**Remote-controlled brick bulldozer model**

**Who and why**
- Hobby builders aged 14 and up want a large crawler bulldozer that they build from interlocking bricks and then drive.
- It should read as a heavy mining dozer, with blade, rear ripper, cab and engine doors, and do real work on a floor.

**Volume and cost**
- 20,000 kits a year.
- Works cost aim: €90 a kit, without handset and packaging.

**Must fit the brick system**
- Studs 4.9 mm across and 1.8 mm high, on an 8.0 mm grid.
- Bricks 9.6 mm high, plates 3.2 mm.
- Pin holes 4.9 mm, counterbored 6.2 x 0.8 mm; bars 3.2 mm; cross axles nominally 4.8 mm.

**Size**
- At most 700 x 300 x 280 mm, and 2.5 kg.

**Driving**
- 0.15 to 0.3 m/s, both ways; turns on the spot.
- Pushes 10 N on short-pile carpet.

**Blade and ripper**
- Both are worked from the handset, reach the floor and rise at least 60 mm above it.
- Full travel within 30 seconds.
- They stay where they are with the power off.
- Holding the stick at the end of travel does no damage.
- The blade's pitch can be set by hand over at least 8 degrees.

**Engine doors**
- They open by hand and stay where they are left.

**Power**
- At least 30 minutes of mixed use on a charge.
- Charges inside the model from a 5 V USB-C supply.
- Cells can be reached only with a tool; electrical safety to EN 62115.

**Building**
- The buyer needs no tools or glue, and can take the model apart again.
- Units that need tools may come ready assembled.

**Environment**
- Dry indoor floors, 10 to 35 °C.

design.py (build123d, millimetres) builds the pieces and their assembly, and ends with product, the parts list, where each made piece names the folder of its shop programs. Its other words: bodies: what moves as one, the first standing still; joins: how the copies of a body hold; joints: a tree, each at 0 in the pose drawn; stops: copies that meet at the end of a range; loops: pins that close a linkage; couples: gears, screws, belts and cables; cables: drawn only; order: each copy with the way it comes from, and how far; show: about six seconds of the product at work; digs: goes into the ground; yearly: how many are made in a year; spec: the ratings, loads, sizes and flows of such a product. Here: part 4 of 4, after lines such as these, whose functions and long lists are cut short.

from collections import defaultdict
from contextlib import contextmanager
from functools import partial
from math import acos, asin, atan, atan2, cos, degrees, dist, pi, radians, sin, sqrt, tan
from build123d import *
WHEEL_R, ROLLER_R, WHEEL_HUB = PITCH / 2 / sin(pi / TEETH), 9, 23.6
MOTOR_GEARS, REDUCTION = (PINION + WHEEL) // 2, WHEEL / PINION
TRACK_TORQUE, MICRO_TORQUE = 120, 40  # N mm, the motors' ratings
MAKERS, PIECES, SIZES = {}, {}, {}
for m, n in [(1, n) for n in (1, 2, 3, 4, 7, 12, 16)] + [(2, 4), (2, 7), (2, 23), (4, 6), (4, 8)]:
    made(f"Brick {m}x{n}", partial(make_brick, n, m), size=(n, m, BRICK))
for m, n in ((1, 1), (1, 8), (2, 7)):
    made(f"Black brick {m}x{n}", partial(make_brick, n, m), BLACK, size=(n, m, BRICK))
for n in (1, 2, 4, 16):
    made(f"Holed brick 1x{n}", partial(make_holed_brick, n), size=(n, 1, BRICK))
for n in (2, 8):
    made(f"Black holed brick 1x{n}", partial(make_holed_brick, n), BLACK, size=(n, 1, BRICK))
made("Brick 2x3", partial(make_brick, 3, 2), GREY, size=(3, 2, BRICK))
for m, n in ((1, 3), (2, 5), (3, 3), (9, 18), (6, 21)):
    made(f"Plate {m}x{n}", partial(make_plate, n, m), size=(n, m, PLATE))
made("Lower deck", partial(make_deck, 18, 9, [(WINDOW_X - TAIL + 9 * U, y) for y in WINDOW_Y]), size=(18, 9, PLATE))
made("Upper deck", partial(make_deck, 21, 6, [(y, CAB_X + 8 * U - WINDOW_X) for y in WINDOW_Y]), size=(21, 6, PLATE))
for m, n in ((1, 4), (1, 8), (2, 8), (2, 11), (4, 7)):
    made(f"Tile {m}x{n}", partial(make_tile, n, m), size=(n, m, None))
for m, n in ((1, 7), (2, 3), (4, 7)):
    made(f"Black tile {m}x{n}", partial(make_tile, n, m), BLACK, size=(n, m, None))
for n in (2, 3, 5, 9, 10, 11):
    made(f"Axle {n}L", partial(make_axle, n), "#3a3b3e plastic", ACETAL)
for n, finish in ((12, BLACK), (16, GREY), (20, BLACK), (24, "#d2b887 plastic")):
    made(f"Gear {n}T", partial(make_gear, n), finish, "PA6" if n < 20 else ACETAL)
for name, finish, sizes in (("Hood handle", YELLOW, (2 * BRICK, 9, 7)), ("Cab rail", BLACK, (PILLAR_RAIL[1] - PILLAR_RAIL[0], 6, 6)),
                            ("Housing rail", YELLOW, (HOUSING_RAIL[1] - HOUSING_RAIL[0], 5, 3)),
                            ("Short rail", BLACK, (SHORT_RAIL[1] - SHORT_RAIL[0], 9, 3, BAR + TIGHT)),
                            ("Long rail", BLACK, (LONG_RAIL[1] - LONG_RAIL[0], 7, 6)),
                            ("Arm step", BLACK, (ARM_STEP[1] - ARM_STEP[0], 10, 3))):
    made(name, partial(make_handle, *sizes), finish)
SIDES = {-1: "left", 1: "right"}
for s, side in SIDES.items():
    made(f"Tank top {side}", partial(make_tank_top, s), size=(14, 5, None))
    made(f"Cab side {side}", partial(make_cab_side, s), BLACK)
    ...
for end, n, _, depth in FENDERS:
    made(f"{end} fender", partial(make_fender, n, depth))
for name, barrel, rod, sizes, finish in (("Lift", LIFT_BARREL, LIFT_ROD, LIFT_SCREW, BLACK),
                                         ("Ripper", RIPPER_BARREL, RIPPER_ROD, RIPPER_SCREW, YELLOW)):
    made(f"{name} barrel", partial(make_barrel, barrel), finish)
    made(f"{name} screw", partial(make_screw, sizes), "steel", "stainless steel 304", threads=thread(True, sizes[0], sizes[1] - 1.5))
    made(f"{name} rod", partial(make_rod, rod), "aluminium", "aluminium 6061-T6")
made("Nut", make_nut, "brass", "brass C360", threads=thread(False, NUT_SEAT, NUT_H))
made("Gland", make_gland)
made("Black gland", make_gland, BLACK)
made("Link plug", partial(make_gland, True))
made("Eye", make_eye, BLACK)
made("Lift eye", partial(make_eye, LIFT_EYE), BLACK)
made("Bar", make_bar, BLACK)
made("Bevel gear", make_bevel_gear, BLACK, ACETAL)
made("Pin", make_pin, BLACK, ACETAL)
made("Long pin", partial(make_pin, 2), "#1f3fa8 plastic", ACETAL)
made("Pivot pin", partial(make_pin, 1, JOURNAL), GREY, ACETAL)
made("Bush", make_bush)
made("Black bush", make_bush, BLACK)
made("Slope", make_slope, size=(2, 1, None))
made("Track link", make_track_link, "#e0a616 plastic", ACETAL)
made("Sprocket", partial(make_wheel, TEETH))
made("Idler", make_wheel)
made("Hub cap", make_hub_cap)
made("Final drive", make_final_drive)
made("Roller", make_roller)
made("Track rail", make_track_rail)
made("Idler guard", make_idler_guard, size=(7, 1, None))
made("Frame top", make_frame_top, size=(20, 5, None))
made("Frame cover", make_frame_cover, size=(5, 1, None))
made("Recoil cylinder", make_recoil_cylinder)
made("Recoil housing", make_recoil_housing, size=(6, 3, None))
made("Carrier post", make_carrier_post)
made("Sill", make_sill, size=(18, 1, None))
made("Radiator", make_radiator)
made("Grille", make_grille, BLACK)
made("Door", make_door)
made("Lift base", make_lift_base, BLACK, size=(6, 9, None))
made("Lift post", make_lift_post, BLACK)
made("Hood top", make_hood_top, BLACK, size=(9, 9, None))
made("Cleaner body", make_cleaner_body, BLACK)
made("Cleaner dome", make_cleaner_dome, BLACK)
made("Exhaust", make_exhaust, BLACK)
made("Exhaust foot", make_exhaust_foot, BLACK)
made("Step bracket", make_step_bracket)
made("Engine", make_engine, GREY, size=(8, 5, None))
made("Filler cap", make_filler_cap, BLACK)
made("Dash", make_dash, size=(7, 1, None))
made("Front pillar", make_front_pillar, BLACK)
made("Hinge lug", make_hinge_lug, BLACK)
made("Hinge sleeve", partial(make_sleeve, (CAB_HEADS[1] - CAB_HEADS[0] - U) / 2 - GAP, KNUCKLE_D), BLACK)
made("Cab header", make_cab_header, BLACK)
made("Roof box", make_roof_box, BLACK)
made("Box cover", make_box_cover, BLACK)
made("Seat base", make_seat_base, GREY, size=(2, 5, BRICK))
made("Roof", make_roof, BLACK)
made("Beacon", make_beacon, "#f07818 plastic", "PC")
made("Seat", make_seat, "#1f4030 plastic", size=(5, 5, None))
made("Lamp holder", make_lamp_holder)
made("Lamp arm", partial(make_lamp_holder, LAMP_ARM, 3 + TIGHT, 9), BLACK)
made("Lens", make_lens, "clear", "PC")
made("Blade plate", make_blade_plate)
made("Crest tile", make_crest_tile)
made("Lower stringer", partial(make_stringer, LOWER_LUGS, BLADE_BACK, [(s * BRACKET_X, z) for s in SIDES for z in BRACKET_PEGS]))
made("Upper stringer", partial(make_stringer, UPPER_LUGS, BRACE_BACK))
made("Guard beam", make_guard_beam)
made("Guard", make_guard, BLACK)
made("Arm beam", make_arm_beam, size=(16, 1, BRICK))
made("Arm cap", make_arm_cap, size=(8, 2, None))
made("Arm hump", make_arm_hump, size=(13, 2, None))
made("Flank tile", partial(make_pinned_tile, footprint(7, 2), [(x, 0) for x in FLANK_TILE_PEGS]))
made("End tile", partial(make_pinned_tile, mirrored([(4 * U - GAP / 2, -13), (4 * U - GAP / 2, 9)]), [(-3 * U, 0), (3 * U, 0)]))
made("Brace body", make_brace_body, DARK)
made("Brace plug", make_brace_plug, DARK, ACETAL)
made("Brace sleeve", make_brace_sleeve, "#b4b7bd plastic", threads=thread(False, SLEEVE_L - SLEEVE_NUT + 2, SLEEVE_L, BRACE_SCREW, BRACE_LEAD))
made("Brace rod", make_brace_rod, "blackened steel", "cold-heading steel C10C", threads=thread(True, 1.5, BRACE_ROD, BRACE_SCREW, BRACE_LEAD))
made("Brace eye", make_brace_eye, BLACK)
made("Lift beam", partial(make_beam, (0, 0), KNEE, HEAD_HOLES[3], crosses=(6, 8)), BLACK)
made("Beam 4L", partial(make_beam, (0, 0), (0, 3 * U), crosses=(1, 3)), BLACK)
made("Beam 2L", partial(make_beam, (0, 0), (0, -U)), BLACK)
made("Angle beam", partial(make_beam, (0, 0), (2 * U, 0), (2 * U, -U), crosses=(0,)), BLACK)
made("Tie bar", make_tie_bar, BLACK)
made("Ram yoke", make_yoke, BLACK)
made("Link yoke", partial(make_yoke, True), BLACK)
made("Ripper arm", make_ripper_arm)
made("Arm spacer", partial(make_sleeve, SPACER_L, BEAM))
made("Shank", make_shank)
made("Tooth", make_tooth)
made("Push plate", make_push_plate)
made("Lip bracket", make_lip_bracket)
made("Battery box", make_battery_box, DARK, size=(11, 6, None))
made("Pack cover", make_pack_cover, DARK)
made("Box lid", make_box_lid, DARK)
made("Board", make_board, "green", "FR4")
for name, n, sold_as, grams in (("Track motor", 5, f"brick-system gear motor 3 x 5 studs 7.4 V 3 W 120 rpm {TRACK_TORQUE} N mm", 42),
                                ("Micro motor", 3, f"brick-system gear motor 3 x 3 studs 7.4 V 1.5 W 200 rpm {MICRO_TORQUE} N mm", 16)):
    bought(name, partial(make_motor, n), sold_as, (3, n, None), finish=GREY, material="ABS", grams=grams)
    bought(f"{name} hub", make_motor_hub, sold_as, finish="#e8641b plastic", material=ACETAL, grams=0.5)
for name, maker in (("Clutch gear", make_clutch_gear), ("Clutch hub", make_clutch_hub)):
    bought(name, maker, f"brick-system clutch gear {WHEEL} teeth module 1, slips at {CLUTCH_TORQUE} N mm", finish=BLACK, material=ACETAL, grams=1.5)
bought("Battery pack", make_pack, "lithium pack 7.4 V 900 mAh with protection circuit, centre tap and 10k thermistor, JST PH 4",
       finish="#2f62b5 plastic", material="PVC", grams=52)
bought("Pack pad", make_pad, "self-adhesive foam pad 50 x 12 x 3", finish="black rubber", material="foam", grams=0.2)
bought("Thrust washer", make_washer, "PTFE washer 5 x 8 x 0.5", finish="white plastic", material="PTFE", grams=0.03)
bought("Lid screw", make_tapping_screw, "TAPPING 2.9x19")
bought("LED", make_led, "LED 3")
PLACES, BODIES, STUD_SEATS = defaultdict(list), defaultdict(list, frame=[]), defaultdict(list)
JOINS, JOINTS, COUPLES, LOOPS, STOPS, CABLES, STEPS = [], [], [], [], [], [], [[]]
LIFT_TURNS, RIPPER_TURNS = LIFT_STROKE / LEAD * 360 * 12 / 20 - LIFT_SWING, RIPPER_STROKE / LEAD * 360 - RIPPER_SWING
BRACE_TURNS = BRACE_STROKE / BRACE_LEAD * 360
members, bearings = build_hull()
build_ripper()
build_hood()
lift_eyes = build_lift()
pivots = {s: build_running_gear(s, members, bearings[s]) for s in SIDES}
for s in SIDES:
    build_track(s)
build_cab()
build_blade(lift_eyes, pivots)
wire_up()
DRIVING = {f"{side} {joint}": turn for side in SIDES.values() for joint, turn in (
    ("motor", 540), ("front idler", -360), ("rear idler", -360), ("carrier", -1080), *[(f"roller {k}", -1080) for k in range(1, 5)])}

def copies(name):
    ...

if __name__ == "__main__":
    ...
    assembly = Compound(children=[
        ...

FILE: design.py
        *copies("Arm nose right"),  # Arm nose right
        *copies("Arm flank right"),  # Arm flank right
    ])

product = {
    "name": "Building-brick crawler dozer",
    "yearly": 20000,
    "pieces": PIECES,
    "bodies": BODIES,
    "joins": JOINS,
    "joints": JOINTS,
    "couples": COUPLES,
    "loops": LOOPS,
    "stops": STOPS,
    "cables": CABLES,
    "order": STEPS[0],
    "show": [
        {"light": True, "seconds": 0.4},
        {"move": {"lift motor": 0.95 * LIFT_TURNS * REDUCTION, "ripper motor": 0.95 * RIPPER_TURNS * REDUCTION}, "seconds": 1.8},
        {"move": {**DRIVING, "left door": 60}, "seconds": 1.4, "steady": True},
        {"move": {"lift motor": 0, "ripper motor": 0, "left door": 0, "left brace sleeve": BRACE_TURNS / 2}, "seconds": 1.6},
    ],
    "digs": ["Tooth-1", "Tooth-2", "Tooth-3", "Blade plate-1", "Wing left-1", "Wing right-1", "Lip bracket-1", "Lip bracket-2"],
    "spec": {"size": [617, 272, 251], "grams": 2100, "volts": 7.4, "watts": 10,
             "work": [{"drive": "lift motor", "by": "motor", "out": "lift rods", "travel": 58, "newtons": 20, "rated": MICRO_TORQUE},
                      {"drive": "ripper motor", "by": "motor", "out": "ripper rods", "travel": 17, "newtons": 20, "rated": MICRO_TORQUE},
                      *[{"drive": f"{side} motor", "by": "motor", "out": f"{side} sprocket", "travel": 360 / REDUCTION,
                         "newtons": round(6 * WHEEL_R), "rated": TRACK_TORQUE} for side in SIDES.values()]],
             "loads": [{"on": "Blade plate-1", "newtons": 12, "way": [1, 0, 0]}]},  # the pull of both tracks
}
